**Self-driving robot that fogs disinfectant indoors**

**Who needs it**
- Operators of hospitals, schools and stations, who run their own robots and pay for repairs.
- It replaces staff who carry foggers through rooms after hours.

**What it does**
- Drives itself by map, and reads code markers ahead and on both sides.
- Releases a fine airborne fog all round, at least 1.1 m above the floor. Staff set the amount by hand.

**Targets**
- Fog: 2 litres an hour or more, from water-based disinfectant.
- Tank: 16 litres, filled in place and lifted off for cleaning, both without tools.
- Run time: 4.5 hours on a charge, at a mean draw of 155 W.
- Speed: 0.3 m/s.
- Size: at most 600 mm across, also while turning on the spot, and 1.5 m high.
- Mass: at most 55 kg dry, so that two people can load it.

**Where it works**
- Hard indoor floors, ramps up to 7 degrees, door sills up to 10 mm.
- It works within its own fog. Spilled or overfilled liquid must not reach the electrics.

**Safety**
- Emergency stop to ISO 13850.
- It must not drive down stairs, nor run away on a ramp when stopped or without power.
- Staff must be able to push a dead robot aside.

**Must fit**
- The operators' wall dock: 29.4 V, 8 A. Contacts 88 (minus), 118 (sense) and 148 mm (plus) above the floor, each needing a face of 80 x 19 mm with round ends. Infrared beacon at 65 mm.

**Repairs**
- The battery is changed without taking off the upper body.
- The air intake is cleaned without tools.

**Making it**
- 2,000 a year.
- Our trade is plastics and sheet metal. We have no bay for welding metal, and assembly staff work with hand tools.

**Design reasoning**

**1. Loads from the brief**

Full, the robot weighs 48.4 + 16 = 64.4 kg. I size the drive for 8 degrees, to leave margin over the 7 asked. The slope pulls with 64.4 x 9.81 x sin 8° = 88 N, and 2 % rolling resistance adds 13 N. Each of two wheels of 165 mm then needs 101 x 0.0825 / 2 = 4.2 N m.

**2. Making fog on 155 W**

- Boiling 2 litres an hour takes 2 kg x 2.6 MJ/kg / 3,600 s = 1.4 kW. That rules out heat.
- Ultrasonic discs throw fog off a shallow pool. Four of 30 W take 120 W, and each must give 500 ml an hour.

A 4 W blower drives the fog up a pipe through the tank and out of four arms. The knob on the front sets the amount.

**3. Tank above the pool**

A low tank would need a pump in disinfectant, one more piece to repair. A tank on top feeds the pool by gravity. As the pool sinks, a float lifts a sprung poppet in the tank's floor. The poppet needs about 2 N, and I estimate 3.7 N from the float. Lifting the tank off shuts the valve.

The battery, the heaviest bought unit, lies low, on the base plate. The stack is chassis, sprayer base, tank, tube and nozzle.

**4. Turning within 600 mm**

With the driven axle 150 mm behind the centre, a body of 265 mm radius would sweep 2 x (265 + 150) = 830 mm. So the axle crosses the middle of a round chassis, with two castors before it and two behind. It turns within 540 mm, screw heads included.

Six rigid wheels would leave the driven pair hanging at a sill. Sprung castors would tilt the lidar. I spring the driven wheels and keep the castors rigid.

- **Travel:** 13 mm down and 12 mm up, between rubber stops.
- **Grip:** each spring is pressed from 96 to 52 mm at 1.7 N/mm, which gives 75 N. Two springs and 35 N of wheel and carrier put 185 N on each tyre. The dry robot leaves 475 - 370 = 105 N on its castors, so I add no more preload.
- **Motors:** bought hub servo motors, 6 N m rated and 12 peak, against 4.2 needed. They have no gearbox to service.
- **Guides:** each carrier slides on two 12 mm ground rods in ball bushes 57 mm long. The tyre's middle is 48 mm outboard of them. If two wheels bore the whole robot, its weight would press each half of a bush with 316 x 48 / 2 / 28.5 = 266 N, 532 N for both halves, against 657 N rated. The drive's push at the floor also loads the bushes, fore and aft, and must be added to this sum before release.

**5. A frame without welding**

Four 4 mm steel plates are stacked on hexagon posts with M6 threads. Stamped angle brackets, 24 of one kind, hold covers, battery and blower. The sprayer and full tank put about 230 N on four dowels, each 36 mm from a post. Beside the top plate's window 48 mm of steel remain, or 41 at a post's hole, and that is 58 x 36 / (41 x 4² / 6) = 19 MPa, where S235 yields at 235.

**6. Seeing, and not falling**

The lidar scans at 255 mm, through a slot between the lower drum and the camera band. Three cameras look ahead and to both sides. Two floor sensors stand 83 mm ahead of the front castors' treads and halt forward travel when the floor ends.

**7. Keeping liquid from the electrics**

- The basin's overflow lies at 592 mm, 16 under the lip of the blower's chimney. Hose, funnel and deck drain lead it past the electrics to 45 mm above the floor.
- Gaskets close the basin's rim and the three large holes in the lidar deck.
- A foam filter behind a snap-on grille keeps the robot's own fog out of the blower.
- What touches the liquid in tank and basin is plastic, rubber, foam, glass or stainless steel.

**8. Power and stopping**

A 25.2 V, 28 Ah lithium-ion pack holds 706 Wh, and 706 / 155 = 4.55 hours. Lead-acid at 35 Wh/kg would weigh 20 kg instead of 4.6 and take the robot to 64 kg.

The stop button cuts drives and atomizer. Relays then short the motors' phases, as they do when power fails. A holding brake would need a release before a dead robot could be pushed, so I left it out, but the slow creep that remains can't be accepted.

The tank, whose walls start at 605 mm, lifts off and can't carry a wired switch. The stop sits at the rear of the chassis, at 408 mm.

**9. Cables**

Motor cables hang in free bows for the suspension's travel. One trunk climbs through a hollow post in the lidar slot. Two plug pairs join chassis and sprayer. The servo driver's leads let it drop 70 mm below the base plate to be unplugged, and the lidar comes out through the same opening.

**How it is made, at 2,000 a year**

- **Covers, tank, basin, nozzle:** injection moulded, mostly 2.5 to 3 mm thick, with draft. The volume carries the moulds, and they form bosses, spigots and snaps that would otherwise be separate pieces.
- **Plates, battery bridge, sprayer floor:** laser cut, bent where needed, and drilled or tapped in jigs.
- **Angle brackets:** stamped, since 48,000 a year are needed.
- **Wheel carriers:** gravity die cast in aluminium, with both bush seats bored in one set-up to keep the rods' pitch.
- **Rods, posts, dowels, pins:** sawn or turned from bar.
- **Gaskets:** cut on steel-rule dies.
- **Bought:** hub motors, castors, ball bushes, battery, driver, computer, lidar, cameras, floor sensors, switches, blower, discs, drain hose.

**Order of assembly**

1. Fit castors, brackets, lower posts and guide rods to the base plate.
2. Push the lower rubber stops on the rods and lower the drives over them. Add upper stops, springs and circlips.
3. Fit floor sensors, driver, charging contacts, battery bridge and power board.
4. Add the lidar deck, then the upper deck with computer and controller.
5. Lower the drum over the upper deck, which its 232 mm mouth radius clears by 3. Add the lower light ring, camera band, cameras, upper ring, top plate and shoulder.
6. Slide in the battery from the rear and close the hatch.
7. Build the sprayer aside, plug it in and snap its dowels into the top plate.
8. Set on the tank, lids, tube and nozzle.

**Service**

Four screws open the hatch, and two thumb screws free the battery. The power board slides out the same way. The grille pulls off by hand to wash the filter.

**Check against the brief**

- Driving itself by map: lidar and computer are drawn, but the driving has to be tested with its software.
- Markers ahead and on both sides: met, three cameras.
- Fog all round, above 1.1 m: met, four mouths with their lower edges at about 1,310 mm.
- Fog of 2 litres an hour: to be tested.
- Tank of 16 litres, no tools: met. The liquid stands about 130 mm deep, some 40 below the roof.
- Run time of 4.5 hours: to be tested. A new pack gives 4.55 hours at 155 W by reckoning, a margin of 1 %, with no reserve for ageing or for the coils of the brakes asked for below. The larger battery must cover both. Constant full fog while cruising draws about 25.2 x 6 + 30 = 181 W and lasts 3.9.
- Speed of 0.3 m/s: met, 210 degrees a second on a 165 mm tyre.
- Size: met, 530 mm across the covers, under 540 over the screw heads while turning, and 1,340 high.
- Mass of 55 kg: 48.4 kg by the mass budget as drawn. Brakes, larger battery, bumper and stop posts must stay within the 6.6 kg left, to be checked.
- Ramps: torque met, 4.2 N m of the 6 rated. The tyres need a friction of 101 / 370 = 0.27, and about 0.34 at a ramp's foot, where the springs relax. Wet floors are to be tested.
- Sills of 10 mm: within the travel. From rest, the driven tyres need a friction of about 0.54, to be tested.
- Liquid kept from the electrics: to be tested.
- ISO 13850: missed. The only stop button is at the rear and lower than the standard asks. Front and rear each need one at least 0.6 m up, on a post that stands clear of the tank.
- Stairs: missed in reverse and at the sides, where no floor sensor looks. Forward travel straight at a stair is guarded, to be tested. More floor sensors, at the rear and both sides, must stop the robot before a wheel reaches the edge; the driver has no stop input left for them, so their wiring has to be worked out.
- No running away: missed. I estimate a creep of 0.15 m/s on 8 degrees, so it isn't held still. Each driven wheel needs a spring-applied brake with a hand release, holding more than 88 x 0.0825 / 2 = 3.6 N m, to be tested on a wet ramp. Hub and carrier must make room for it, and the battery must grow, since it spares only 706 / 4.5 - 155 = 2 W for both coils.
- Pushing a dead robot: possible slowly, with the hands low, since the shorted motors resist, and only once the added brakes are released by hand. To be tested.
- Dock: met, strips at 88, 118 and 148 mm behind round-ended windows of 80 x 19, the receiver at 65, and a charging circuit fused at 10 A for the dock's 8 A at 29.4 V.
- Battery and air intake: met. The battery, 150 x 75 mm, leaves by the hatch's opening of 180 x 122, and the grille unsnaps by hand.
- Our trade: no metal is welded, and screws, snaps and glue suit hand tools. Cast and turned parts lie outside plastics and sheet metal, and must be ordered from other shops. The clinched nuts and standoffs need a press, and the nozzle's cover an ultrasonic welder, so both jobs must be placed with the sheet metal and plastics shops before assembly.

Two more hazards remain, and like the misses above they must be put right before release. There is no bumper, so the robot doesn't feel what lies under or over the lidar's plane. A bumper round the drum, clear of the charging strips, must stop the wheels, and a depth camera must watch the space above. The tank and mast are held by weight alone, and about 10 N at the nozzle may tip a nearly empty tank. Hand latches must tie it to the shoulder, past the sprayer, whose dowels only snap in, and their hold has to be tested with a push at the nozzle. None of these changes is in the model yet: it still lacks the brakes, larger battery, stop posts with their buttons, added floor sensors, bumper, depth camera and latches.

design.py (build123d, millimetres) builds the pieces and their assembly, and ends with product, the parts list, where each made piece names the folder of its shop programs. Its other words: bodies: what moves as one, the first standing still; joins: how the copies of a body hold; joints: a tree, each at 0 in the pose drawn; holds_by: the pair that keeps a setting, or hand, or load; stops: copies that meet at the end of a range; followers: pushed along until they touch; rolls: how it runs on the floor; springs: their two ends; order: each copy with the way it comes from, and how far; show: about six seconds of the product at work; along: threaded on before the wire is fixed; in_place: wound, tied or threaded where it sits; carries: the load of its use; yearly: how many are made in a year; spec: the ratings, loads, sizes and flows of such a product; drives: what moves each axis; tools: tool points with their payload; harnesses: wires and cables with their ends, holds and runs, cut to length. Part 1 of 4:

FILE: design.py
"""Self-navigating disinfection robot: a round two-wheel chassis under an ultrasonic fogger with a 16 L tank.

The front, with knob and charging strips, faces -y. Azimuths count from the front toward the robot's left side, +x.
"""

import math
from functools import cache

from build123d import *


# Mouldings
WALL, THIN, DRAFT = 3, 2.5, 1
SLOPE = math.tan(math.radians(DRAFT))
COVE, THIN_COVE, ROOT = WALL / 2, THIN / 2, 0.8  # radii in the corners between walls, and at the roots of ribs and spigots
SHUT_OFF = 3  # lean of a window's edge, where the mould's halves shut on each other
SHUT_SLOPE = math.tan(math.radians(SHUT_OFF))

# Chassis covers
RADIUS, HEIGHT = 265, 1340
LOW_RING_Z, HIGH_RING_Z, RING_H = 45, 360, 10
RING_BORE, RING_PLAY, RING_LUG_R, RING_LUGS = 259, 0.8, 248, (58, 122, 238, 302)  # the play takes the scatter of the mouldings' shrinkage
LED, LED_GRIP, LED_WALL = (2, 8), 0.2, 1.5  # the strip's section, its squeeze in the ring's groove, and the wall behind it
DRUM_Z, DRUM_TOP, DRUM_EDGE, DRUM_MOUTH = LOW_RING_Z + RING_H / 2, 233, 9, 232
BEAD_R, BEAD_Z, BEAD_UNDER = 263, 222, 0.6  # the bead round the drum's top
DRUM_RELIEF = (244, 7, 0.5)  # radius, width and depth of a groove over the tips of the deck's screws
DECK_SEAL_R, SEAL_SINK = 235, 1.3  # foam tape lies in a groove under the drum's lip, and in a rebate under the hatch
BAND_Z, BAND_TOP = 275, HIGH_RING_Z - RING_H / 2
BAND_MOUTH, BAND_BOSS, BAND_BOSS_D, BAND_SLOT = 212, 4, 13, 6.5  # four radial slots centre the band, however it shrinks
SHOULDER_Z, RIM_Z, RIM_OUT, RIM_GAP = HIGH_RING_Z + RING_H / 2, 492, 5, 2.5
NOTCH_Z, NOTCH_FOOT, NOTCH_TOP = 463, 120, 143
FLASHING_LIP, FLASHING_FOOT = (4.2, -0.2, 0.8), (0.8, -6, 0)  # how far each stands off the housing; its underside and top, from the rim
CAMERA_Z, CAMERA_AZIMUTHS = 316, (0, 90, 270)
BEZEL_D, BEZEL_HOLE, BEZEL_BORE, BEZEL_SEAT = 52, 46, 41, 262.8
STRIP_ZS, STRIP_WINDOW = (88, 118, 148), (80, 19)
DOCK_Z, DOCK_WINDOW = 65, (66, 7)
LOW_SCREWS, HIGH_SCREWS = (66, 114, 246, 294), (79, 101, 259, 281)
SHOULDER_SCREW_Y, SHOULDER_PAD, SHOULDER_SEAT = 154, 192, 197
NICHE_Y, NICHE_W, NICHE_FLOOR = 205, 104, 26  # switch niche in the rear slope
SWITCH_Z, STOP_X, POWER_X, STOP_HOLE, POWER_HOLE = 408, -20, 28, 22.3, 19.2  # IEC 60947-5-1 panel hole for the stop
HATCH_SCREWS, HATCH_ARC, HATCH_Z, HATCH_H, HATCH_T, HATCH_R = (156, 204), 54, 147, 140, 2, 263.6
HATCH_OPENING, HATCH_HOLE, HATCH_CORNER = (180, 122), 5.2, 6  # the battery slides out here

# Frame
PLATE, SHEET = 4, 2
BASE_Z, BASE_R = 85, 256
DECK_Z, DECK_R = DRUM_TOP - WALL - PLATE, 250
UPPER_Z, UPPER_R, UPPER_CHAMFER = BAND_Z - PLATE, 229, 0.5
TOP_Z, TOP_SIZE, TOP_WINDOW, TOP_WINDOW_Y = 426, (372, 376), (276, 200), -10
BASE_TOP, DECK_TOP, TOP_TOP = BASE_Z + PLATE, DECK_Z + PLATE, TOP_Z + PLATE
POST_X, POST_Y, POST_AF, STUD, TAP_DEPTH, DRILL_DEPTH = 160, 110, 14, 14, 15, 19
CABLE_POST_Y, CABLE_POST_D, CABLE_HOLE, CABLE_BORE = 188, 38, 33, 28
DECK_FLANGE, LIDAR_SEAL = 44, (100, 72, 6)  # what seals the deck's holes; the lidar's collar stands higher than the drum's lip
DOWN_AT, DOWN_D, DOWN_WALL, DOWN_END, DOWN_LAP = (116, 66), 20, 2, 45, 12  # overflow and deck drain to the floor, inboard of the left tyre
FUNNEL_D, FUNNEL_H, FUNNEL_NECK, FUNNEL_FOOT = 72, (14, 36), 32, 28
BRACKET_W, BRACKET_LEG, BRACKET_FOOT, BRACKET_COLLAR, BRACKET_GAP = 20, 24, 32, 1.7, 0.4
BRACKET_EYE, BRACKET_SCREW, BRACKET_PEG, PEG_D, PEG_H = 17, 15, 25, 4, 1.2
CAMERA_BACK, CAMERA_FOOT, CAMERA_W, CAMERA_PITCH = 209, 26, 44, 28
CLEAR = {3: 3.4, 4: 4.5, 6: 6.6}  # ISO 273 medium clearance holes
CLINCH = {3: 4.2, 4: 5.4, 6: 8.7}  # drilled holes for self-clinching standoffs (M3) and nuts
SEAT_D, SEAT_PLAY = 9, 0.03  # reamed H7 holes that locate guide rods and dowels

# Running gear
WHEEL_D, WHEEL_W, TRACK = 165, 46, 440
AXLE_D, AXLE_FLAT, AXLE_END = 16, 6, 72
ROD_X, ROD_Y, ROD_D, ROD_CHAMFER, ROD_SPIGOT = TRACK / 2 - 48, 50, 12, 0.4, 3.5
ROD_GROOVE, CIRCLIP_T, SEAT_WASHER = (11.5, 2, 1.1), 1, (24, 13, 2.5)  # root, depth under the deck and width for DIN 471 12; ISO 7089 M12
ROD_WASHER = (17, 6.4, 3)  # DIN 7349 M6, which bridges the reamed hole
BUSH_D, BUSH_L, BUSH_LIP, ROD_PASS = 21, 57, 3, 13.5  # linear ball bush LM12LUU, on a shoulder
CARRIER_W, CARRIER_L, CARRIER_LOW, CAP_L, CAP_H, CAP_SCREWS = 35, 136, 23.5, 48, 20, (9, 16.5)
CARRIER_HIGH = CARRIER_LOW + BUSH_LIP + BUSH_L
CAST_DRAFT, CAST_STOCK, SPOT_FACE, SPRING_CUP = 2, 2, 24.5, 6
DROOP, BUMP, STOP_D = 13, 12, 18  # the foot and the crest of an 8 degree ramp each take 11
MOTOR_SLOT, MOTOR_SLOT_X, MOTOR_SLOT_R = (60, 28), ROD_X - 36, 8
SPRING_D, SPRING_WIRE, SPRING_COILS, SPRING_FREE = 24, 2, 9, 96  # 1.7 N/mm, 185 N on each tyre: near the most that leaves the dry robot on all castors on an 8 degree ramp
CASTOR_X, CASTOR_Y, CASTOR_D, CASTOR_TRAIL, CASTOR_HOLES, CASTOR_T = 117, 158, 63, 22, (33, 20), 2.5
AXLE_Z, AXLE_SLOT, STOP_BORE = WHEEL_D / 2, AXLE_D + 0.2, ROD_D - 0.5
SPRING_Z, SPRING_TOP = AXLE_Z + CARRIER_HIGH + SEAT_WASHER[2], DECK_Z - ROD_GROOVE[1] - CIRCLIP_T - SEAT_WASHER[2]
BUMP_Z, DROOP_L = SPRING_Z + BUMP, AXLE_Z + CARRIER_LOW - DROOP - BASE_TOP

# Electrics of the chassis
BATTERY, BATTERY_Y, BATTERY_STOP_X = (150, 230, 75), 60, 55
PAD, PAD_R, PAD_GAP = (12, 80, 6), 4, 5.3
BRIDGE_Y, BRIDGE_L, BRIDGE_FOOT, BRIDGE_SHELF = 33, 186, 20, (144, 45)
BATTERY_REAR, BRIDGE_TOP = BATTERY_Y + BATTERY[1] / 2, BASE_TOP + BATTERY[2] + PAD_GAP + SHEET
DRIVER, DRIVER_Y, DRIVER_BODY, DRIVER_FLANGE = (150, 97, 31), -146, 128, 3
COMPUTER, COMPUTER_Y = (130, 100, 42), -25
LIDAR_Y, LIDAR_D, LIDAR_PLATE, SPEAKER_AT = -175, 60, (100, 60), (-120, -70)
CLIFF_X, CLIFF_Y, CLIFF_Z, CLIFF_D, CLIFF_L, CLIFF_NUT = 100, -219, 72, 18, 45, (24, 4)  # floor sensors, 83 ahead of the front castors' treads
STRIP_R, STRIP_T, STRIP_H, STRIP_ARC, STRIP_LEG, TAB = 258.5, 0.8, 23, 20, 18, (6.3, 9)  # DIN 46244 tab 6.3 x 0.8
BLOCK_W, BLOCK_LOW, BLOCK_HIGH, BLOCK_BACK, BLOCK_EAR, EAR_T = 108, 56, 166, 238, 68, 4
BOARD_T, STANDOFF, BOARD_MARGIN = 1.6, 10, 5
POWER_BOARD, POWER_AT, BOARD_HOLE, BATTERY_LEAD_X = (140, 160), (0, 87, BRIDGE_TOP - SHEET + STANDOFF), 3.2, -35
MOTOR_PLUG_X, DRIVER_PLUG_X, MOTOR_PEGS, TRUNK_PLUG_X, TRUNK_PEGS, PEG_HOLE = 39, 13, (8.4, -72.8), 37, (8.35, 74.8), 3  # pegs of the Mini-Fit and Micro-Fit headers
CONTROL_BOARD, CONTROL_AT = (100, 80), (-90, 95, UPPER_Z + STANDOFF)

# Sprayer base and tank
BODY_W, BODY_D, BODY_R, BODY_DRAFT = 374, 382, 34, 2
BODY_SLOPE = math.tan(math.radians(BODY_DRAFT))
SPRAYER_Z, SEAM_Z, STEP_H, SKIRT, SKIRT_LEAD, STEP_PLAY = 440, 605, 8, 2.2, 0.6, 0.6
LEDGE_Z = SEAM_Z + STEP_H
TANK_TOP, TANK_EDGE = 812, 20
LID_X, LID_FRONT, LID_REAR, LID_R, LID_Z, RIB_PITCH = 146, -148, 177, 18, 808, 16
FILL_X, FILL = 103, (66, 220)  # filling mouths under the lids
TRAY, TRAY_Y, TRAY_R, TRAY_DEEP, TRAY_ISLAND = (282, 302), 9, 14, 4, 134  # sunk under the lids, it leads spills into the mouths
TANK_FLOOR_Z, PIPE_R = 624, 41.3
FLOOR_PLAY, FLOOR_RIM, FLOOR_RIB, FLOOR_RIBS = 0.7, 2.8, (2.8, 36), (350, 402)
FLOOR_STOP, FLOOR_STOPS = (1.4, 3, 130), (-120, -40, 40, 120)  # ribs in the tank on which its floor is laid for bonding
KEY, KEY_X, KEY_Y = (20, 2.4), 172, 65
WALL_TAB, WALL_TAB_AT, WALL_PLAY = 40, 115, 0.4  # tabs of the steel floor on which the housing's walls stand
PANEL, PANEL_Z, PANEL_T, LAMP_UP = (136, 100), 544, 3, 34
KNOB_D, KNOB_H, KNOB_TURN = 42, 19, 300
SKIRT_NOTCH = (14, 14)  # for the tips of the shoulder's screws
WINDOW, WINDOW_Z = (18, 132), 698
PLACARD, PLACARD_Z, PLACARD_T, PLACARD_R = (296, 182), 699, 2, 2
GRILLE, GRILLE_Z, GRILLE_RIM, HOOK_X, HOOK_Z = (150, 100), 530, 5, 45, -WALL
GRILLE_SLOT, GRILLE_PITCH, GRILLE_PULL, HOOK_RAMP = (38, 3.5), (44, 6.5), (38, 10), 0.7
FILTER, FILTER_R = (134, 84), 3
DOWEL_AT, DOWEL_D, DOWEL_HOLE, DOWEL_SINK, DOWEL_TIP = 130, 10, 10.3, 12, (7, 4)
LEAD_HOLE_AT, LEAD_HOLE = (105, -20), 30

# Atomizer
BASIN, BASIN_R, BASIN_Z, BASIN_FLANGE = (230, 330), 30, 530, (290, 354)
GASKET_W, GASKET_T, GASKET_GAP = 7, 3, 2
FLANGE_Z = LEDGE_Z + GASKET_GAP
DISC_AT, DISC_Y, DISC_HOLE, DISC_PILOT, DISC_DROP, DISC_SOCKET, CLAMP_T = 26, -8, 28, 22, 12, 37, 3
CHIMNEY, CHIMNEY_Y, CHIMNEY_TOP = (28, 26), 100, 608  # 45 above the pool, 23 at least on an 8 degree slope
CHIMNEY_FOOT, CHIMNEY_FOOT_R, CHIMNEY_SEAT = (44, 42), 3, 539  # 6 of play round the blower's outlet
OUTLET_W, OUTLET_Z, OUTLET_SEAL_T, OUTLET_WINDOW = 32, 535, 6, (26, 24, 2)
DRAIN_AT, OVERFLOW_AT, OVERFLOW_D, OVERFLOW_BORE, OVERFLOW_Z = (94, 120), (96, DOWN_AT[1]), 20, 16, 592  # the overflow lies 16 under the chimney's lip
SPILL_D, SPILL_BORE, SPILL_Z = 13, 10, 511  # the overflow's spigot, for hose of 12 bore
DRAIN_D, DRAIN_BORE, DRAIN_Z = 9, 6, 514  # the drain's spigot, for hose of 8 bore
BASIN_SPIGOTS = [(DRAIN_AT, DRAIN_D, DRAIN_BORE, DRAIN_Z), (OVERFLOW_AT, SPILL_D, SPILL_BORE, SPILL_Z)]
HOSE_D, HOSE_BORE, HOSE_TOP, SPOUT_Z, SPOUT_HOLE = 16, 12, 525, 419, 26
DRAIN_HOSE_D, DRAIN_HOSE_BORE, HOSE_BEND = 12, 8, 42
HOSE_OUT_Z = DRAIN_Z - HOSE_BEND
HOSE_LOOP, HOSE_Y, HOSE_END, HOLDER_Z = (294, 568), 198, 690, 592  # the drain hose as it is stowed behind the tank
HOOD_R, HOOD_Z, HOOD_EAVE, HOOD_EAR = 64, 542, 600, 73
COWL, COWL_TOP, THROAT_W, THROAT_TOP = 60, 621, 46, 592
BLOWER_X, BLOWER_Z, BLOWER_R, BLOWER_T, BLOWER_LUG, BLOWER_INLET = 22, 484, 38, 30, 40, 50
VALVE_X, PIVOT_Z, NOSE_X = 87.5, 601, 12
PIN_D, PIN_HEAD, PIN_GRIP, PIN_GROOVE, PIN_L = 4, (7, 1.5), 21.2, (3.2, 0.7), 23.5  # groove for DIN 6799 3.2
FLOAT, FLOAT_R, FLOAT_ARM, FLOAT_SWING, NOSE_H, ARM_W, ARM_DROP = (90, 36, 54), 3, 76, 10.4, 6, 14, 5  # the float's foam, of 150 kg/m3, sets the pool's depth
ARM_WALL = 3  # its weight gives 3.7 N at the nose, where the poppet of a full tank needs 2 N
PIVOT_Y, VALVE_Y = -FLOAT_ARM, -FLOAT_ARM - NOSE_X  # the float lies midway along the basin, where a ramp doesn't change the level
POPPET_LIFT, POPPET_STEM, GUIDE_L, SEAL_D, SEAL_BORE, SEAL_T = 2.5, 6, 10, 24, 3.7, 3
PORT_D, LIP_D, LIP_H, LIP_BITE = 11, 14, 1.2, 0.4  # the valve's port, the raised lip round it, and how far the seal gives to the lip
VALVE_SPRING_D, VALVE_WIRE, VALVE_COILS, VALVE_FREE = 16.5, 0.8, 5, 24  # 1.7 N as fitted
POPPET_Z = PIVOT_Z + NOSE_H  # within the skirt, so that the tank can be set down full
SEAL_Z = TANK_FLOOR_Z + WALL + LIP_H - LIP_BITE
LEVEL_AT = (-88, 0)
FOG_BOARD, FOG_AT = (170, 90), (0, -117, SPRAYER_Z + STANDOFF)
TRANSISTOR_XS, TRANSISTOR_LEGS = (-54, -18, 18, 54), 3.2
SINK_Y, SINK_L, SINK_H, SINK_DEEP, SINK_FOOT, SINK_WALL = -71.5, 150, 46, 34, 6, 4
DUCT_W, DUCT_WALL, DUCT_GAP, DUCT_EAR, PLENUM, PLENUM_X = 64, 2, 0.2, (39, 20), (92, 26, 73), 8

# Mast
COLLAR_D, COLLAR_NECK, COLLAR_TOP = 128, 88, 838
TUBE_D, TUBE_WALL, TUBE_WALL_MOST, TUBE_Z = 75, 2.3, 2.7, 803  # PVC drain pipe 75 x 2.3, GB/T 5836, and the thickest wall that it allows
TUBE_CHAMFER = (0.8, 2)
NOZZLE_Z, NOZZLE_TURN, NOZZLE_REACH, NOZZLE_HUB, NOZZLE_FLANGE, FLANGE_T = 1253, 18, 180, 73, 82, 4
TAPE_W, TAPE_T, TAPE_GAP, TAPE_SEAT, PUSH_PLAY = 3, 2, 1.5, 5, 0.1  # close lands guide each push fit; a turn of foam tape in a rebate grips with about 50 N
SOCKET_R, SPIGOT_R, SPIGOT_L, PILOT_D, PUSH_TAPER = TUBE_D / 2 + PUSH_PLAY, TUBE_D / 2 - TUBE_WALL_MOST - PUSH_PLAY, 30, 64, 0.013
ARM_ROOT_W, ARM_TIP_W, ARM_ROOT_Z, ARM_TIP_H, VALLEY_Z, VALLEY_W = 62, 34, 13, 31, 54, 50

UP = (Align.CENTER, Align.CENTER, Align.MIN)
CUT = Mode.SUBTRACT


# Patterns and places

def corners(x, y, about=(0, 0)):
    return [(about[0] + i * x, about[1] + j * y) for j in (-1, 1) for i in (1, -1)]


def polar(r, azimuth, about=(0, 0)):
    return about[0] + r * math.sin(math.radians(azimuth)), about[1] - r * math.cos(math.radians(azimuth))


def facing(azimuth, r, z, lean=0):
    """A place r from the robot's axis, with its z outward and its y up."""
    return Rot(0, 0, azimuth) * Pos(0, -r, z) * Rot(90 - lean, 0, 0)


def on_body(azimuth, z):
    """A place on the tapering wall of sprayer base or tank."""
    return facing(azimuth, (BODY_W if azimuth % 180 else BODY_D) / 2 - (z - RIM_Z) * BODY_SLOPE, z, BODY_DRAFT)


def drum_r(z):
    return RADIUS - (z - DRUM_Z) * SLOPE


def board_holes(size, about=(0, 0)):
    return corners(size[0] / 2 - BOARD_MARGIN, size[1] / 2 - BOARD_MARGIN, about)


def spots(places, x=0, y=0):
    return [tuple((place * Pos(x, y)).position)[:2] for place in places]


FLIP = Rot(0, 180, 0)
POSTS, DOWELS, RODS, CASTORS = corners(POST_X, POST_Y), corners(DOWEL_AT, DOWEL_AT), corners(ROD_X, ROD_Y), corners(CASTOR_X, CASTOR_Y)
CASTOR_SCREWS = [p for castor in CASTORS for p in corners(*CASTOR_HOLES, castor)]
BRIDGE_SCREWS = corners(BATTERY[0] / 2 + 16, 50, (0, BRIDGE_Y))
DRIVER_SCREWS = corners(DRIVER[0] / 2 - 5, 25, (0, DRIVER_Y))
COMPUTER_SCREWS = corners(COMPUTER[0] / 2 - 6, COMPUTER[1] / 2 + 7, (0, COMPUTER_Y))
LIDAR_SCREWS = [polar(22, a, (0, LIDAR_Y)) for a in (0, 120, 240)]
LIDAR_PLATE_SCREWS = [(way * (LIDAR_PLATE[0] / 2 - 8), LIDAR_Y) for way in (1, -1)]
RING_SCREWS = [polar(RING_LUG_R, a) for a in RING_LUGS]
SPEAKER_SCREWS = corners(21, 21, SPEAKER_AT)
BAND_SLOTS = [Rot(0, 0, a) * Pos(0, -(BAND_MOUTH + UPPER_R) / 2) for a in (35, 145, 215, 325)]
BAND_SCREWS = spots(BAND_SLOTS)
DISCS = corners(DISC_AT, DISC_AT, (0, DISC_Y))
DISC_SCREWS = [(0, DISC_Y), *(polar(2 * DISC_AT, a, (0, DISC_Y)) for a in range(0, 360, 90))]
HOOD_SCREWS = [polar(HOOD_EAR, a) for a in range(45, 360, 90)]
VALVE, STAND_HOLES = Pos(VALVE_X, PIVOT_Y) * Rot(0, 0, -90), [(24, -12), (24, 12)]
STAND_SCREWS = [spots([VALVE], *hole)[0] for hole in STAND_HOLES]
DUCT_SCREWS = [(way * DUCT_EAR[0], DUCT_EAR[1]) for way in (1, -1)]
TANK_KEYS = [(way * KEY_X, KEY_Y) for way in (1, -1)]
WALL_TABS = corners(BODY_W / 2, WALL_TAB_AT) + corners(WALL_TAB_AT, BODY_D / 2)
CLIFFS = [(way * CLIFF_X, CLIFF_Y) for way in (1, -1)]
DECK_PORTS = [(0, CABLE_POST_Y), DOWN_AT]

BASE_BRACKETS = [Rot(0, 0, a) * Pos(0, WALL + BRACKET_GAP - drum_r(BASE_TOP + BRACKET_LEG), BASE_TOP) for a in LOW_SCREWS + HATCH_SCREWS]
BLOCK_BRACKETS = [Pos(x, -BLOCK_BACK, BASE_TOP) for x in (-BLOCK_EAR, BLOCK_EAR)]
FRONT_STOPS, REAR_STOPS = ([Pos(x, BATTERY_Y, BASE_TOP) * Rot(0, 0, a) * Pos(0, BATTERY[1] / 2 + 0.5) for x in (-BATTERY_STOP_X, BATTERY_STOP_X)] for a in (180, 0))
DECK_BRACKETS = [Rot(0, 0, a) * Pos(0, WALL + BRACKET_GAP - drum_r(DECK_Z - PLATE), DECK_Z) * FLIP for a in HIGH_SCREWS + HATCH_SCREWS]
TOP_BRACKETS = [Rot(0, 0, a) * Pos(y, -SHOULDER_PAD, TOP_TOP) for a in (90, 270) for y in (-SHOULDER_SCREW_Y, SHOULDER_SCREW_Y)]
BLOWER_BRACKETS = [Pos(BLOWER_X + x, CHIMNEY_Y + BLOWER_T / 2, SPRAYER_Z + SHEET) for x in (-BLOWER_LUG, BLOWER_LUG)]
CAMERA_BRACKETS = [Rot(0, 0, a) * Pos(0, -CAMERA_BACK, BAND_Z) for a in CAMERA_AZIMUTHS]
CAMERA_FEET = [(x, CAMERA_FOOT - 9) for x in (-CAMERA_PITCH / 2, CAMERA_PITCH / 2)]
NICHE = facing(180, NICHE_Y, SWITCH_Z, DRAFT)


# Sketches and features that many pieces share

def outline(*points, on=Plane.XZ):
    """A closed outline; a third number rounds that corner."""
    area = sum(a[0] * b[1] - b[0] * a[1] for a, b in zip(points, points[1:] + points[:1]))
    with BuildSketch(on) as sketch:
        Polygon(*[p[:2] for p in (points if area > 0 else points[::-1])], align=None)
        for u, v, radius in (p for p in points if len(p) == 3):
            fillet(sketch.vertices().sort_by_distance((u, v, 0))[0], radius)
    return sketch.sketch


def both_sides(*points):
    """Half an outline's corners, followed by their mirror images."""
    return [*points, *((-p[0], *p[1:]) for p in reversed(points))]


def oblong(w, h, r=0, z=0, at=(0, 0), on=Plane.XY):
    """A rectangle with corners of radius r, or a slot where r is half its width."""
    with BuildSketch(on.offset(z)) as sketch, Locations(at):
        if 2 * r >= min(w, h):
            SlotOverall(max(w, h), min(w, h), rotation=90 * (h > w))
        elif r:
            RectangleRounded(w, h, r)
        else:
            Rectangle(w, h)
    return sketch.sketch


def pad(w, h, r, z0, z1, at=(0, 0), on=Plane.XY, draft=0, mode=Mode.ADD):
    """An oblong that rises from z0 to z1 and narrows on its way by the draft."""
    less = abs(z1 - z0) * math.tan(math.radians(draft))
    if draft:
        loft([oblong(w, h, r, z0, at, on), oblong(w - 2 * less, h - 2 * less, r and r - less, z1, at, on)], ruled=True, mode=mode)
    else:
        extrude(oblong(w, h, r, z0, at, on), z1 - z0, mode=mode)


def rounds(d, z0, z1, at=((0, 0),), on=Plane.XY, draft=0, mode=Mode.ADD):
    """Round bosses from z0 to z1, which narrow on their way by the draft."""
    radii = [d / 2, d / 2 - abs(z1 - z0) * math.tan(math.radians(draft))][:: 1 if z1 > z0 else -1]
    with Locations(*[on.location * Pos(x, y, min(z0, z1)) for x, y in at]):
        if draft:
            Cone(*radii, abs(z1 - z0), align=UP, mode=mode)
        else:
            Cylinder(d / 2, abs(z1 - z0), align=UP, mode=mode)


def holes(d, z0, z1, at=((0, 0),), on=Plane.XY, draft=0):
    rounds(d, z0, z1, at, on, draft, CUT)


def inside_corners(part, *levels):
    """The edges in which two faces meet in a sharp hollow: all, or those that lie level at these heights."""
    sides, found = {}, ShapeList()
    for face in part.faces():
        for edge in face.edges():
            sides.setdefault(edge, []).append(face)
    for edge, faces in sides.items():
        if len(faces) == 2 and (not levels or any(all(abs((edge @ t).Z - z) < 0.01 for t in (0, 0.5, 1)) for z in levels)):
            a, b = (face.normal_at(edge @ 0.5) for face in faces)
            if a.get_angle(b) > 30 and part.solid().is_inside(edge @ 0.5 + (a - b) * 0.05):
                found.append(edge)
    return found


# Chassis covers: the origin of drum, hatch tape, camera band and shoulder is the robot's axis at floor level

def over_hatch(grow, inset):
    """What lies within the hatch's opening, so much larger all round, and outside a surface inset under the drum's skin."""
    with BuildPart() as patch:
        pad(HATCH_OPENING[0] + 2 * grow, HATCH_OPENING[1] + 2 * grow, 8 + grow, -26, 8, (0, HATCH_Z), Plane(facing(180, RADIUS, 0)))
        holes(2 * (RADIUS - inset), DRUM_Z, DRUM_TOP, draft=DRAFT)
    return patch.part


def drum_openings(azimuth):
    """What pierces the drum's front (0) or rear (180)."""
    with BuildPart() as openings:
        if azimuth == 0:
            for z, size in [*((z, STRIP_WINDOW) for z in STRIP_ZS), (DOCK_Z, DOCK_WINDOW)]:
                pad(*size, size[1], -12, 8, (0, z), Plane(facing(0, RADIUS, 0)))
        else:
            pad(*HATCH_OPENING, 8, -26, 8, (0, HATCH_Z), Plane(facing(180, RADIUS, 0)))
            add(over_hatch(TAPE_W + 2, SEAL_SINK))
    return openings.part


DRUM_SCREWS = [(a, BASE_TOP + BRACKET_EYE) for a in LOW_SCREWS] + [(a, DECK_Z - BRACKET_EYE) for a in HIGH_SCREWS]
DRUM_HATCH_SCREWS = [(a, z) for z in (BASE_TOP + BRACKET_EYE, DECK_Z - BRACKET_EYE) for a in HATCH_SCREWS]


def make_drum(drilled=True):
    under, (r, wide, deep) = DRUM_TOP - WALL, DRUM_RELIEF
    relief = [(r - wide / 2, under), (r - wide / 2 + 1, under + deep), (r + wide / 2 - 1, under + deep), (r + wide / 2, under)]
    groove = [(DECK_SEAL_R - 1, under), (DECK_SEAL_R - 0.5, under + SEAL_SINK), (DECK_SEAL_R + TAPE_W + 0.5, under + SEAL_SINK), (DECK_SEAL_R + TAPE_W + 1, under)]
    bead = [(drum_r(BEAD_Z - BEAD_UNDER), BEAD_Z - BEAD_UNDER), (BEAD_R, BEAD_Z), (BEAD_R - 0.3, DRUM_TOP, DRUM_EDGE)]
    with BuildPart() as drum:
        revolve(outline((RADIUS - WALL, DRUM_Z), (RADIUS, DRUM_Z), *bead, (DRUM_MOUTH, DRUM_TOP),
                        (DRUM_MOUTH, under), *groove, *relief, (drum_r(under) - WALL, under, WALL + 1)), Axis.Z)
        add([drum_openings(0), drum_openings(180)], mode=CUT)
        if drilled:
            for azimuth, z in DRUM_SCREWS + DRUM_HATCH_SCREWS:
                holes(CLEAR[4], -5, 2, on=Plane(facing(azimuth, drum_r(z), z)))
    return drum.part


def make_hatch_tape():
    with BuildPart() as frame:
        add(over_hatch(TAPE_W + 1, SEAL_SINK))
        add([over_hatch(1, WALL), over_hatch(TAPE_W + 2, SEAL_SINK - TAPE_T)], mode=CUT)
    return frame.part


def camera_port(azimuth):
    """The hole for a bezel, with a flat seat round it."""
    seat = Plane(facing(azimuth, BEZEL_SEAT, CAMERA_Z))
    with BuildPart() as port:
        rounds(BEZEL_HOLE, -3.5, 0, on=seat)
        rounds(BEZEL_D + 0.4, 0, 10, on=seat, draft=-DRAFT)
    return port.part


def make_camera_band():
    foot = RADIUS - (BAND_TOP - BAND_Z) * SLOPE
    with BuildPart() as band:
        revolve(outline((BAND_MOUTH, BAND_Z), (foot, BAND_Z, 5), (RADIUS, BAND_TOP), (RADIUS - WALL, BAND_TOP),
                        (foot - WALL, BAND_Z + WALL, 2), (BAND_MOUTH, BAND_Z + WALL)), Axis.Z)
        add([camera_port(a) for a in CAMERA_AZIMUTHS], mode=CUT)
        rounds(BAND_BOSS_D, BAND_Z, BAND_Z + BAND_BOSS, BAND_SCREWS)
        for slot in BAND_SLOTS:
            pad(CLEAR[4], BAND_SLOT, CLEAR[4], BAND_Z, BAND_Z + BAND_BOSS, on=Plane(slot), draft=-DRAFT, mode=CUT)
    return band.part


RING_LUG_Z = RING_H - WALL


def make_light_ring():
    """Opal diffuser; its two spigots enter the covers above and below it. The lower ring hangs on the base plate by its lugs, so that the drum lifts off it.

    The LED strip is pressed into the groove from below, with its back to the inner wall and its LEDs outward."""
    back, roof = RING_BORE - LED[0] + LED_GRIP, LED[1] / 2
    half = [(RADIUS - 0.4, RING_H / 2), (RADIUS - WALL - RING_PLAY, RING_H / 2), (RADIUS - WALL - RING_PLAY - 0.3, RING_H)]
    bore = [(back - LED_WALL, RING_H), (back - LED_WALL - 0.07, RING_LUG_Z), (back - LED_WALL + 0.07, -RING_H / 2), (back - 0.1, -RING_H / 2), (back, roof),
            (RING_BORE, roof), (RING_BORE + 0.15, -RING_H)]
    with BuildPart() as ring:
        revolve(outline((RADIUS, 0), *half, *bore, *[(r, -z) for r, z in reversed(half)]), Axis.Z)
        for lug in (Plane(Rot(0, 0, a) * Pos(0, -RING_LUG_R)) for a in RING_LUGS):
            pad(14, 20, 1, RING_LUG_Z, RING_H, (0, -2.4), lug, DRAFT)
            pad(CLEAR[4], CLEAR[4] + 2, CLEAR[4], RING_LUG_Z, RING_H, on=lug, mode=CUT)
        for way in (1, -1):  # for the strip's socket
            pad(12, 4, 0, -RING_H / 2, roof, (0, way * (back - 1)), draft=DRAFT, mode=CUT)
    return ring.part


def shoulder_r(angle, z):
    """The shoulder's radius: round over the light ring, it closes in on the square sprayer base, soonest under the notches."""
    c, s = max(abs(math.cos(angle)), 1e-9), max(abs(math.sin(angle)), 1e-9)
    x, y, r = BODY_W / 2 - BODY_R, BODY_D / 2 - BODY_R, BODY_R + RIM_OUT
    rim = min((x + r) / c, (y + r) / s)
    if rim * c > x and rim * s > y:
        rim = x * c + y * s + math.sqrt(r ** 2 - (x * s - y * c) ** 2)
    flank = min(max(1 - (NOTCH_TOP - rim * c) / 60, 0), 1)
    t = (z - SHOULDER_Z) / (NOTCH_Z + (RIM_Z - NOTCH_Z) * flank ** 2 * (3 - 2 * flank) - SHOULDER_Z)
    taper, ease = 3, 0.06
    return RADIUS - taper * t - (RADIUS - taper - rim) * t ** 3 * (1 + ease) / (t ** 2 + ease)


@cache
def shoulder_body(inset=0, past=0):
    """The solid within the shoulder's skin, or within a surface that lies inset under it."""
    sections, step = [], 0.01
    for level in range(8):
        z = SHOULDER_Z - past + (RIM_Z - SHOULDER_Z + 2 * past) * level / 7
        points = []
        for angle in (math.radians(a) for a in range(2, 360, 4)):
            r = shoulder_r(angle, z)
            rise = (shoulder_r(angle, z + step) - r) / step
            swing = (shoulder_r(angle + step, z) - shoulder_r(angle - step, z)) / (2 * step * r)
            r -= inset * math.hypot(1, rise, swing)
            points.append((r * math.cos(angle), r * math.sin(angle), z))
        sections.append(Wire([Edge.make_spline(points, periodic=True, parameters=list(range(len(points) + 1)))]))
    return Solid.make_loft(sections)


def shoulder_niche(grow=0):
    with BuildPart() as niche:
        half = NICHE_W / 2 + grow
        extrude(outline(*both_sides((half, -NICHE_FLOOR - grow, 20 + grow), (half + 6, 90)), on=Plane(NICHE).offset(-grow)), 80)
        fillet(niche.faces().sort_by(Axis.Y)[0].edges(), COVE + grow)
    return niche.part


SHOULDER_SCREWS = [place * Pos(0, SHOULDER_PAD - SHOULDER_SEAT, BRACKET_EYE) * Rot(90, 0, 0) for place in TOP_BRACKETS]


def shoulder_notches():
    with BuildPart() as notches:
        extrude(outline(*both_sides((NOTCH_FOOT, NOTCH_Z, 12), (NOTCH_TOP, RIM_Z), (NOTCH_TOP + 1, RIM_Z + 60))), RADIUS, both=True)
    return notches.part


def shoulder_holes(azimuth):
    """The switch holes at the rear (180), or the two screw holes of one side."""
    with BuildPart() as bores:
        if azimuth == 180:
            for x, d in ((STOP_X, STOP_HOLE), (POWER_X, POWER_HOLE)):
                rounds(d, -WALL - 1, 6, [(x, 0)], Plane(NICHE * Rot(DRAFT, 0, 0)))
        else:
            side, at = Plane(facing(azimuth, SHOULDER_SEAT, TOP_TOP + BRACKET_EYE)), [(-SHOULDER_SCREW_Y, 0), (SHOULDER_SCREW_Y, 0)]
            rounds(CLEAR[4], 0, -5, at, side, DRAFT)
            rounds(8.4, 0, 12, at, side, -DRAFT)
    return bores.part


def make_shoulder():
    back = SHOULDER_PAD - SHOULDER_SEAT
    with BuildPart() as ribs:  # they bear on the brackets
        for place in SHOULDER_SCREWS:
            pad(8, 11.8 - back, 0, 5, -50, (0, 6.1 + back / 2), Plane(place * Plane.XZ.location), -DRAFT)
    with BuildPart() as room:
        add(shoulder_body(WALL, 1))
        add([shoulder_niche(WALL), ribs.part], mode=CUT)
    with BuildPart() as mouth:
        pad(BODY_W + 2 * RIM_GAP, BODY_D + 2 * RIM_GAP, BODY_R + RIM_GAP, RIM_Z + 1, SPRAYER_Z, draft=-0.6)
        add(shoulder_notches())
    with BuildPart() as shoulder:
        add(shoulder_body())
        add([room.part, shoulder_niche()], mode=CUT)
        fillet(inside_corners(shoulder.part).filter_by_position(Axis.X, -NICHE_W, NICHE_W), COVE)
        add([mouth.part, *(shoulder_holes(a) for a in (90, 180, 270))], mode=CUT)
    return shoulder.part


def make_camera_bezel():
    barrel = BEZEL_HOLE / 2 - 0.1
    with BuildPart() as bezel:
        revolve(outline((BEZEL_BORE / 2, -4), (barrel - 0.4, -4), (barrel, -3), (barrel, 0), (BEZEL_D / 2, 0), (BEZEL_D / 2 - 0.1, 2.2, 1),
                        (BEZEL_BORE / 2 + 0.3, 2.2, 1)), Axis.Z)
    return bezel.part


HATCH = facing(180, drum_r(HATCH_Z) + 0.1, HATCH_Z, DRAFT)
HATCH_HOLES = [(a - 180, z - HATCH_Z + 0.4) for a, z in DRUM_HATCH_SCREWS]


def on_hatch(angle, y):
    return Pos(0, y, -HATCH_R) * Rot(0, angle, 0) * Pos(0, 0, HATCH_R + HATCH_T)


def make_hatch():
    """Rolled service cover; the origin is the middle of its inner face."""
    with BuildPart() as hatch:
        edge = Plane(on_hatch(-HATCH_ARC / 2, 0) * Plane.YZ.location)
        revolve(oblong(HATCH_H, HATCH_T, at=(0, -HATCH_T / 2), on=edge), Axis((0, 0, -HATCH_R), (0, 1, 0)), HATCH_ARC)
        fillet(hatch.edges().sort_by(SortBy.LENGTH)[:4], HATCH_CORNER)
        for angle, y in HATCH_HOLES:
            holes(HATCH_HOLE, -3, 1, on=Plane(on_hatch(angle, y)))
    return hatch.part


# Sprayer housing, tank and mast

def plan(z, inset=0):
    """The section of sprayer base and tank at height z."""
    less = (z - RIM_Z) * BODY_SLOPE + inset
    return oblong(BODY_W - 2 * less, BODY_D - 2 * less, BODY_R - less, z)


def housing_body(inset=0):
    """The sprayer housing as a solid, with the step on which the tank stands and the notches for its keys."""
    step, (long, _) = SKIRT + STEP_PLAY + inset, KEY
    with BuildPart() as body:
        loft([plan(SPRAYER_Z - inset, inset), plan(SEAM_Z - inset, inset)], ruled=True)
        loft([plan(SEAM_Z - inset, step), plan(LEDGE_Z - inset, step)], ruled=True)
        for x, y in TANK_KEYS:
            pad(40 + 2 * inset, long + 4 + 2 * inset, 2 + inset, SEAM_Z - inset, LEDGE_Z + 1, (x + math.copysign(15, x), y), draft=-BODY_DRAFT, mode=CUT)
    return body.part


def hose_hole():
    with BuildPart() as hole:
        rounds(DRAIN_HOSE_D - 0.4, -WALL - 3, 8, [(-DRAIN_AT[0], 0)], Plane(facing(180, BODY_D / 2, HOSE_OUT_Z)), -DRAFT)
    return hole.part


def housing_opening(azimuth):
    """The window behind the knob panel (0) or the three behind the air grille (180), whose bars hold the filter."""
    with BuildPart() as opening:
        if azimuth == 0:
            pad(44, 72, 6, -WALL - 3, 8, (0, 8), Plane(on_body(0, PANEL_Z) * Rot(BODY_DRAFT, 0, 0)))
        else:
            wall, edge, bar = Plane(on_body(180, GRILLE_Z) * Rot(BODY_DRAFT, 0, 0)), GRILLE[0] / 2 - 6, GRILLE_PITCH[0] - GRILLE_SLOT[0] / 2
            for wide, x in ((GRILLE_SLOT[0], 0), *((edge - bar, way * (edge + bar) / 2) for way in (1, -1))):
                pad(wide, GRILLE[1] - 12, 4, -WALL - 3, 8, (x, 0), wall)
            pad(*GRILLE, 4, 4, 8, on=wall)
    return opening.part


def housing_notches():
    (wide, high), reach = SKIRT_NOTCH, BODY_W / 2 + 6
    with BuildPart() as notches:
        for y in (-SHOULDER_SCREW_Y, SHOULDER_SCREW_Y):
            extrude(outline(*both_sides((wide / 2, -1), (wide / 2 - 1, high, 4)), on=Plane.YZ.shift_origin((0, y, SPRAYER_Z))), reach, both=True)
    return notches.part


def housing_seats():
    """Where the walls stand on the tabs of the steel floor."""
    with BuildPart() as seats:
        for tab in WALL_TABS:
            pad(WALL_TAB + 3, WALL_TAB + 3, 0, SPRAYER_Z - 1, SPRAYER_Z + SHEET, tab, draft=5)
    return seats.part


def make_sprayer_housing():
    with BuildPart() as housing:
        add(housing_body())
        add([housing_body(WALL), housing_opening(0), housing_opening(180), hose_hole(), housing_notches(), housing_seats()], mode=CUT)
        pad(BASIN[0] + 1, BASIN[1] + 1, BASIN_R + 0.5, LEDGE_Z - WALL, LEDGE_Z, mode=CUT)
        holes(CLEAR[6], LEDGE_Z - WALL, LEDGE_Z, DOWELS)
        fillet(inside_corners(housing.part, SEAM_Z - WALL, LEDGE_Z - WALL), COVE)
        fillet(inside_corners(housing.part, SEAM_Z), STEP_PLAY + SKIRT_LEAD)  # within the lead-in of the tank's skirt
    return housing.part


def along_rim(out, low, high):
    """A band round the housing that follows the shoulder's notched rim."""
    edge = [(NOTCH_FOOT, NOTCH_Z, 12), (NOTCH_TOP, RIM_Z), (RADIUS, RIM_Z)]
    under, over = (both_sides(*[(p[0], p[1] + z, *p[2:]) for p in reversed(edge)]) for z in (low, high))
    with BuildPart() as band:
        loft([plan(SPRAYER_Z, -out), plan(SEAM_Z, -out)], ruled=True)
        extrude(outline(*under, *reversed(over)), RADIUS, both=True, mode=Mode.INTERSECT)
    return band.part


def make_flashing():
    """Stuck to the housing; its lip lies over the shoulder's rim, so that what runs down the walls is shed outside."""
    with BuildPart() as flashing:
        add([along_rim(*FLASHING_LIP), along_rim(*FLASHING_FOOT)])
        add(housing_body(), mode=CUT)
    return flashing.part


def make_knob_panel():
    with BuildPart() as panel:
        pad(*PANEL, 7, 0, PANEL_T)
        holes(7.3, 0, PANEL_T)
        holes(3.1, 0, PANEL_T, [(0, LAMP_UP), (POT_TAB_Y, 0)])  # the lamp, and the potentiometer's locating tab
    return panel.part


def make_knob():
    top = KNOB_H - THIN
    with BuildPart() as knob:
        rounds(KNOB_D, 0, KNOB_H, draft=5)
        fillet(knob.edges().sort_by(Axis.Z)[-1], 2)
        holes(3, 3, KNOB_H + 1, [polar(KNOB_D / 2 + 0.5, a + 7.5) for a in range(0, 360, 15)], draft=-3)
        holes(KNOB_D - 2 * THIN, 0, top, draft=5)
        rounds(10, top, 6.5, draft=DRAFT)
        boss, skirt = inside_corners(knob.part, top).sort_by(SortBy.LENGTH)
        fillet(skirt, THIN_COVE)
        fillet(boss, ROOT)
        with BuildSketch(Plane.XY.offset(top - 3)) as shaft:  # 6 mm D shaft, 4.5 over the flat, gripped by three crush ribs
            Circle(3.1)
            with PolarLocations(3.3, 3, 30, 180):
                Circle(0.5, mode=CUT)
            with Locations((0, -3)):
                Rectangle(6, 3, mode=CUT)
        extrude(amount=3, mode=CUT)
        extrude(shaft.sketch, -7, taper=-0.55, mode=CUT)
        pad(1.2, 10, 0, KNOB_H - 0.5, KNOB_H, (0, 11), mode=CUT)  # the pointer
    return knob.part


HOOKS = corners(HOOK_X, GRILLE[1] / 2 - 6.2)
HOOK_WINDOW, HOOK_LEAN, HOOK_T = (9.6, 2.2), (GRILLE_RIM - HOOK_Z) * SHUT_SLOPE, 1.35
HOOK_WINDOWS = [(x, y + math.copysign(HOOK_WINDOW[1] / 2 - HOOK_LEAN, y)) for x, y in HOOKS]


def make_air_grille():
    """A shallow box with three columns of slots; two ribs centre it, and four hooks snap behind the housing's wall.

    Their barbs are ramped both ways: a finger in the pull takes it off, to wash the filter that lies in it."""
    with BuildPart() as grille:
        pad(*GRILLE, 6, 0, GRILLE_RIM + THIN, draft=DRAFT)
        pad(GRILLE[0] - 4, GRILLE[1] - 4, 4, 0, GRILLE_RIM, draft=DRAFT, mode=CUT)
        with BuildSketch(Plane.XY.offset(GRILLE_RIM)), GridLocations(*GRILLE_PITCH, 3, 12):
            SlotOverall(*GRILLE_SLOT)
        extrude(amount=THIN, mode=CUT)
        pad(*GRILLE_PULL, 1, GRILLE_RIM, GRILLE_RIM + THIN, (0, 5 * GRILLE_PITCH[1]), mode=CUT)
        for x, y in HOOKS:
            side = Plane(origin=(x, y, 0), x_dir=(0, y, 0), z_dir=(y, 0, 0))
            extrude(outline((-HOOK_LEAN - HOOK_T, GRILLE_RIM), (-HOOK_LEAN, GRILLE_RIM), (0, HOOK_Z), (0.7, HOOK_Z - HOOK_RAMP), (-0.4, -6), (-1.1, -6), on=side), 4, both=True)
        for way in (1, -1):
            pad(1.4, GRILLE[1] / 2, 0, GRILLE_RIM, HOOK_Z, (way * (GRILLE[0] / 2 - 6.8), 0), draft=0.6)
        for window in HOOK_WINDOWS:
            pad(*HOOK_WINDOW, 0, GRILLE_RIM, GRILLE_RIM + THIN, window, mode=CUT)
    return grille.part


def make_air_filter():
    """Open-cell foam, which takes the droplets of the robot's own fog out of the blower's air."""
    with BuildPart() as foam:
        pad(*FILTER, FILTER_R, 0, GRILLE_RIM)
    return foam.part


def tank_body(inset=0):
    """The tank as a solid, with the recess for the lids, which runs out at the rear, and the closed tray within it."""
    low = LID_Z - TRAY_DEEP - inset
    with BuildPart() as tray:
        pad(TRAY[0] + 2 * inset, TRAY[1] + 2 * inset, TRAY_R + inset, low, LID_Z, (0, TRAY_Y), draft=-3)
        holes(TRAY_ISLAND - 2 * inset, low, LID_Z, draft=3)
    with BuildPart() as recess:
        pad(2 * (LID_X + inset), BODY_D + 2 * inset, LID_R + inset, LID_Z - inset, TANK_TOP + 1, (0, LID_FRONT + BODY_D / 2), draft=-3)
        if not inset:
            fillet(recess.edges().group_by(Axis.Z)[0], COVE)
    with BuildPart() as body:
        loft([plan(SEAM_Z - inset, inset), plan(TANK_TOP - inset, inset)], ruled=True)
        fillet(body.edges().group_by(Axis.Z)[-1], TANK_EDGE - inset)
        add(recess.part, mode=CUT)
        add(tray.part, mode=CUT)
    return body.part


def tank_slot():
    with BuildPart() as slot:
        pad(*WINDOW, WINDOW[0], -WALL - 4, 8, on=Plane(on_body(0, WINDOW_Z) * Rot(BODY_DRAFT, 0, 0)))
    return slot.part

def make_tank():
    (thick, deep, high), seat = FLOOR_STOP, TANK_FLOOR_Z + WALL
    with BuildPart() as room:
        add(tank_body(WALL))
        for azimuth in range(0, 360, 90):
            wall = Plane(Pos(on_body(azimuth, seat).position) * Rot(0, 0, azimuth))
            for x in FLOOR_STOPS:
                pad(thick, 2 * (WALL + deep), 0, 0, high, (x, 0), wall, -0.6, CUT)
    with BuildPart() as tank:
        add(tank_body())
        add(room.part, mode=CUT)
        loft([plan(SEAM_Z - 1, SKIRT), plan(TANK_FLOOR_Z + WALL, SKIRT)], ruled=True, mode=CUT)  # rebate for the floor
        loft([plan(SEAM_Z, SKIRT - SKIRT_LEAD), plan(SEAM_Z + 2 * SKIRT_LEAD, SKIRT + SKIRT_LEAD)], ruled=True, mode=CUT)
        fillet(inside_corners(tank.part, LID_Z - TRAY_DEEP, LID_Z - WALL, TANK_TOP - WALL), COVE)
        add(tank_slot(), mode=CUT)
        holes(2 * PIPE_R, LID_Z - WALL, LID_Z)
        for x in (-FILL_X, FILL_X):
            pad(*FILL, 20, LID_Z - TRAY_DEEP - WALL, LID_Z, (x, 0), mode=CUT)
    return tank.part


def make_level_window():
    """Bonded in from inside; the origin is the middle of its outer face."""
    w, h = WINDOW
    with BuildPart() as window:
        pad(w + 12, h + 8, w, -WALL - 2, -WALL)
        pad(w - 0.3, h - 0.3, w, -WALL, 0)
        pad(w - 4.5, h - 4.5, w, -WALL - 2, -2.2, mode=CUT)
    return window.part


def make_placard():
    with BuildPart() as placard:
        pad(*PLACARD, PLACARD_R, 0, PLACARD_T)
    return placard.part


def lid_half(side):
    """Half of the black top, with diagonal ribs and a lip that enters the filling mouth; a finger lifts it by its rear edge."""
    play = 0.4
    with BuildPart() as lid:
        with BuildSketch(Plane.XY.offset(WALL).rotated((0, 0, 45))), GridLocations(RIB_PITCH, 0, 31, 1):
            Rectangle(RIB_PITCH - 4, 2 * BODY_D)
        extrude(amount=0.5)
        pad(BODY_W, BODY_D, 0, 0, WALL)
        extrude(outline((side * play, LID_FRONT + play), (side * (LID_X - play), LID_FRONT + play, LID_R - play), (side * (LID_X - play), LID_REAR, 3),
                        (side * play, LID_REAR), on=Plane.XY), 2 * WALL, mode=Mode.INTERSECT)
        chamfer(lid.faces().sort_by(Axis.Z)[0].edges(), COVE - play)  # clears the cove of the recess
        holes(COLLAR_D + 1, 0, 2 * WALL)
        pad(FILL[0] - 1, FILL[1] - 1, 19.5, 0, -TRAY_DEEP - 5, (side * FILL_X, 0), draft=DRAFT)
        pad(FILL[0] - 4.4, FILL[1] - 4.4, 17.8, 0, -TRAY_DEEP - 5, (side * FILL_X, 0), draft=-DRAFT, mode=CUT)
    return lid.part


def make_left_lid():
    return lid_half(1)


def make_right_lid():
    return lid_half(-1)


def make_collar():
    """Cone round the socket for the mist tube; its sleeve goes down into the fog pipe."""
    foot, neck, bore, low = COLLAR_D / 2, COLLAR_NECK / 2, TUBE_D / 2 - TUBE_WALL, TUBE_Z - THIN
    rebate, seat = TUBE_D / 2 + TAPE_GAP, COLLAR_TOP - TAPE_SEAT
    with BuildPart() as collar:
        revolve(outline((foot, LID_Z), (foot - 0.2, LID_Z + 7, 4), (neck, COLLAR_TOP, 3), (rebate + 0.4, COLLAR_TOP), (rebate, seat + TAPE_W), (rebate, seat),
                        (SOCKET_R + PUSH_TAPER * (seat - TUBE_Z), seat), (SOCKET_R, TUBE_Z, ROOT), (bore, TUBE_Z), (bore, low), (PIPE_R - 0.25, low),
                        (PIPE_R + 0.1, COLLAR_TOP - 0.8, THIN_COVE), (foot - THIN - 0.2, LID_Z + 6, THIN_COVE), (foot - THIN, LID_Z)), Axis.Z)
    return collar.part


def make_mist_tube():
    r, bore, top, (wide, long) = TUBE_D / 2, TUBE_D / 2 - TUBE_WALL, NOZZLE_Z - TUBE_Z, TUBE_CHAMFER
    with BuildPart() as tube:
        revolve(outline((bore, 0), (r - wide, 0), (r, long), (r, top), (bore + wide, top), (bore, top - long)), Axis.Z)
    return tube.part


NOZZLE_H = HEIGHT - NOZZLE_Z
ARM_RISE = (NOZZLE_H - VALLEY_Z) / (NOZZLE_REACH - VALLEY_W / 2)


def nozzle_valley(drop=0):
    """All that lies above the nozzle's top, or above a surface so much lower."""
    with BuildPart() as valley:
        loft([oblong(VALLEY_W + 2 * run, VALLEY_W + 2 * run, z=VALLEY_Z - drop + run * ARM_RISE) for run in (0, 3 * NOZZLE_REACH)], ruled=True)
    return valley.part


def nozzle_cross(inset=0, reach=NOZZLE_REACH, tip_slope=SHUT_SLOPE):
    """The square hub and its four rising, narrowing arms, before the top is cut."""
    hub, top = NOZZLE_HUB / 2, NOZZLE_H + 1
    narrow = (ARM_ROOT_W - ARM_TIP_W) / 2 / (NOZZLE_REACH - hub)
    rise = (NOZZLE_H - ARM_TIP_H - ARM_ROOT_Z) / (NOZZLE_REACH - hub)

    def arm_plan(z):
        less = (NOZZLE_H - z) * SLOPE
        half, tip = ARM_ROOT_W / 2 + hub * narrow - inset - less, reach - (NOZZLE_H - z) * tip_slope
        return outline(*both_sides((half - 20 * narrow, 20), (half - tip * narrow, tip)), on=Plane.XY.offset(z))

    with BuildPart() as arm:
        loft([arm_plan(0), arm_plan(top)], ruled=True)
        split(bisect_by=Plane(origin=(0, hub, ARM_ROOT_Z + inset), z_dir=(0, -rise, 1)))
    with BuildPart() as cross:
        pad(NOZZLE_HUB - 2 * inset, NOZZLE_HUB - 2 * inset, 4 - inset, FLANGE_T + inset, top, draft=-DRAFT)
        with PolarLocations(0, 4):
            add(arm.part)
        if not inset:
            fillet(inside_corners(cross.part), THIN_COVE)
    return cross.part


def make_nozzle_foot():
    """The spigot goes inside the tube, so that condensate runs back within it; the pilot above enters the body."""
    r, pilot, top = SPIGOT_R, PILOT_D / 2, FLANGE_T + THIN
    rebate, seat = TUBE_D / 2 - TUBE_WALL - TAPE_GAP, TAPE_SEAT - SPIGOT_L
    with BuildPart() as foot:
        pad(NOZZLE_FLANGE, NOZZLE_FLANGE, 8, FLANGE_T, 0, draft=DRAFT)
        revolve(outline((0, top), (pilot - 0.4, top), (pilot, top - 0.6), (pilot, 1), (r, 1), (r + PUSH_TAPER * seat, seat),
                        (rebate, seat), (rebate, seat - TAPE_W), (rebate - 0.4, -SPIGOT_L), (0, -SPIGOT_L)), Axis.Z)
        holes(2 * (r - WALL), -SPIGOT_L, 1, draft=0.6)
        holes(PILOT_D - 4, 1, top, draft=DRAFT)
        fillet(inside_corners(foot.part, 0, 1, FLANGE_T), ROOT)  # within the chamfers of tube and body
    return foot.part


def make_nozzle_body():
    with BuildPart() as body:
        add(nozzle_cross())
        add(nozzle_valley(THIN), mode=CUT)
        add(nozzle_cross(THIN, NOZZLE_REACH + 5), mode=CUT)
        fillet(inside_corners(body.part), THIN_COVE)
        holes(PILOT_D + 0.3, FLANGE_T, FLANGE_T + THIN)
        holes(PILOT_D + 0.3 + 2 * ROOT, FLANGE_T, FLANGE_T + ROOT, draft=45)
    return body.part


def make_nozzle_cover():
    with BuildPart() as step:  # locates the cover between the walls for welding
        add(nozzle_cross(THIN + 0.15, NOZZLE_REACH - 3))
        add(nozzle_valley(THIN + 0.8), mode=Mode.INTERSECT)
    with BuildPart() as cover:
        add(nozzle_cross(tip_slope=SLOPE))
        add(nozzle_valley(THIN), mode=Mode.INTERSECT)
        add(step.part)
        add(nozzle_valley(), mode=CUT)
    return cover.part


# Frame

def bracket_holes(places, t, d=4):
    holes(d, 0, t, spots(places, 0, BRACKET_SCREW))
    holes(PEG_D + 0.3, 0, t, spots(places, 0, BRACKET_PEG))


def make_base_plate():
    with BuildPart() as plate:
        rounds(2 * BASE_R, 0, PLATE)
        for side in (1, -1):
            pad(2 * WHEEL_W + 8, WHEEL_D + 8, 8, 0, PLATE, (side * (TRACK + WHEEL_W) / 2, 0), mode=CUT)
            pad(CARRIER_W + 16, CAP_L + 6, 4, 0, PLATE, (side * (ROD_X + 4), 0), mode=CUT)
            pad(*MOTOR_SLOT, MOTOR_SLOT_R, 0, PLATE, (side * MOTOR_SLOT_X, 0), mode=CUT)  # the motor cable rises here
        pad(BLOCK_W + 6, 100, 6, 0, PLATE, (0, -BASE_R), mode=CUT)
        pad(DRIVER_BODY + 2, DRIVER[1] + 2, 3, 0, PLATE, (0, DRIVER_Y), mode=CUT)  # with the driver dropped, a hand reaches lidar and contacts
        holes(CLEAR[6], 0, PLATE, POSTS)
        holes(SEAT_D, 0, PLATE, RODS)
        holes(CLINCH[6], 0, PLATE, CASTOR_SCREWS)
        holes(CLIFF_D + 0.5, 0, PLATE, CLIFFS)
        holes(DOWN_D + 0.6, 0, PLATE, [DOWN_AT])
        holes(4, 0, PLATE, BRIDGE_SCREWS + DRIVER_SCREWS + RING_SCREWS)
        bracket_holes(BASE_BRACKETS + BLOCK_BRACKETS + FRONT_STOPS + REAR_STOPS, PLATE)
    return plate.part


def make_lidar_deck():
    with BuildPart() as deck:
        rounds(2 * DECK_R, 0, PLATE)
        holes(CLEAR[6], 0, PLATE, POSTS)
        holes(SEAT_D, 0, PLATE, RODS)
        holes(CABLE_HOLE + 0.4, 0, PLATE, DECK_PORTS)
        holes(LIDAR_D + 0.6, 0, PLATE, [(0, LIDAR_Y)])
        holes(4, 0, PLATE, LIDAR_PLATE_SCREWS)
        bracket_holes(DECK_BRACKETS, PLATE)
    return deck.part


def make_lidar_plate():
    """Holds the lidar in the deck's hole from below; both come out through the servo driver's opening."""
    with BuildPart() as plate:
        pad(*LIDAR_PLATE, 8, 0, SHEET)
        holes(22, 0, SHEET)
        holes(CLEAR[4], 0, SHEET, [(x, y - LIDAR_Y) for x, y in LIDAR_SCREWS + LIDAR_PLATE_SCREWS])
    return plate.part


def make_upper_deck(milled=True):
    with BuildPart() as deck:
        rounds(2 * UPPER_R, 0, PLATE)
        if milled:
            chamfer(deck.edges().sort_by(Axis.Z)[0], UPPER_CHAMFER)  # a hand in the lidar slot meets this edge
        holes(CLEAR[6], 0, PLATE, POSTS)
        holes(CABLE_HOLE + 0.4, 0, PLATE, [(0, CABLE_POST_Y)])
        holes(DOWN_D + 0.6, 0, PLATE, [DOWN_AT])
        holes(4, 0, PLATE, BAND_SCREWS + COMPUTER_SCREWS + [p for foot in CAMERA_FEET for p in spots(CAMERA_BRACKETS, *foot)])
        holes(3, 0, PLATE, SPEAKER_SCREWS)
        holes(CLINCH[3], 0, PLATE, board_holes(CONTROL_BOARD, CONTROL_AT))
        holes(SPEAKER_CUT, 0, PLATE, [SPEAKER_AT])  # the voice leaves by the lidar slot
    return deck.part


def make_top_plate():
    with BuildPart() as plate:
        pad(*TOP_SIZE, 24, 0, PLATE)
        pad(NICHE_W + 16, 140, 10, 0, PLATE, (0, TOP_SIZE[1] / 2), mode=CUT)  # room for the switches
        pad(*TOP_WINDOW, 30, 0, PLATE, (0, TOP_WINDOW_Y), mode=CUT)  # for the sprayer's leads, and to change computer and controller
        holes(CLEAR[6], 0, PLATE, POSTS)
        holes(DOWEL_HOLE, 0, PLATE, DOWELS)
        for z, way in ((0, 1), (PLATE, -1)):  # these cones close the dowels' rings on the way in and out
            holes(DOWEL_SINK, z, z + way, DOWELS, draft=45)
        bracket_holes(TOP_BRACKETS, PLATE)
    return plate.part


def tapped_end(z, way):
    """A blind M6 hole that runs from z the given way, with its lead-in and the drill's point."""
    hole = [(0, 0), (3.5, 0), (3, 0.5), (3, TAP_DEPTH), (2.5, TAP_DEPTH), (2.5, DRILL_DEPTH), (0, DRILL_DEPTH + 1.5)]
    revolve(outline(*[(r, z + way * depth) for r, depth in hole]), Axis.Z, mode=CUT)


def stud_outline(z, way):
    """An M6 stud on the face at z, with its relief and chamfer."""
    return [(r, z + way * h) for r, h in ((2.3, 0), (2.3, 2), (3, 2), (3, STUD - 0.8), (2.2, STUD), (0, STUD))]


def hex_post(length, stud=False):
    with BuildPart() as post:
        with BuildSketch():
            RegularPolygon(POST_AF / 2, 6, major_radius=False)
        extrude(amount=length)
        tapped_end(length, -1)
        if stud:
            revolve(outline((0, 0), *stud_outline(0, -1)), Axis.Z)
        else:
            tapped_end(0, 1)
    return post.part


def make_lower_post():
    return hex_post(DECK_Z - BASE_TOP)


def make_slot_post():
    return hex_post(UPPER_Z - DECK_TOP, stud=True)


def make_upper_post():
    return hex_post(TOP_Z - BAND_Z, stud=True)


def make_sprayer_post():
    return hex_post(LEDGE_Z - WALL - SPRAYER_Z - SHEET)
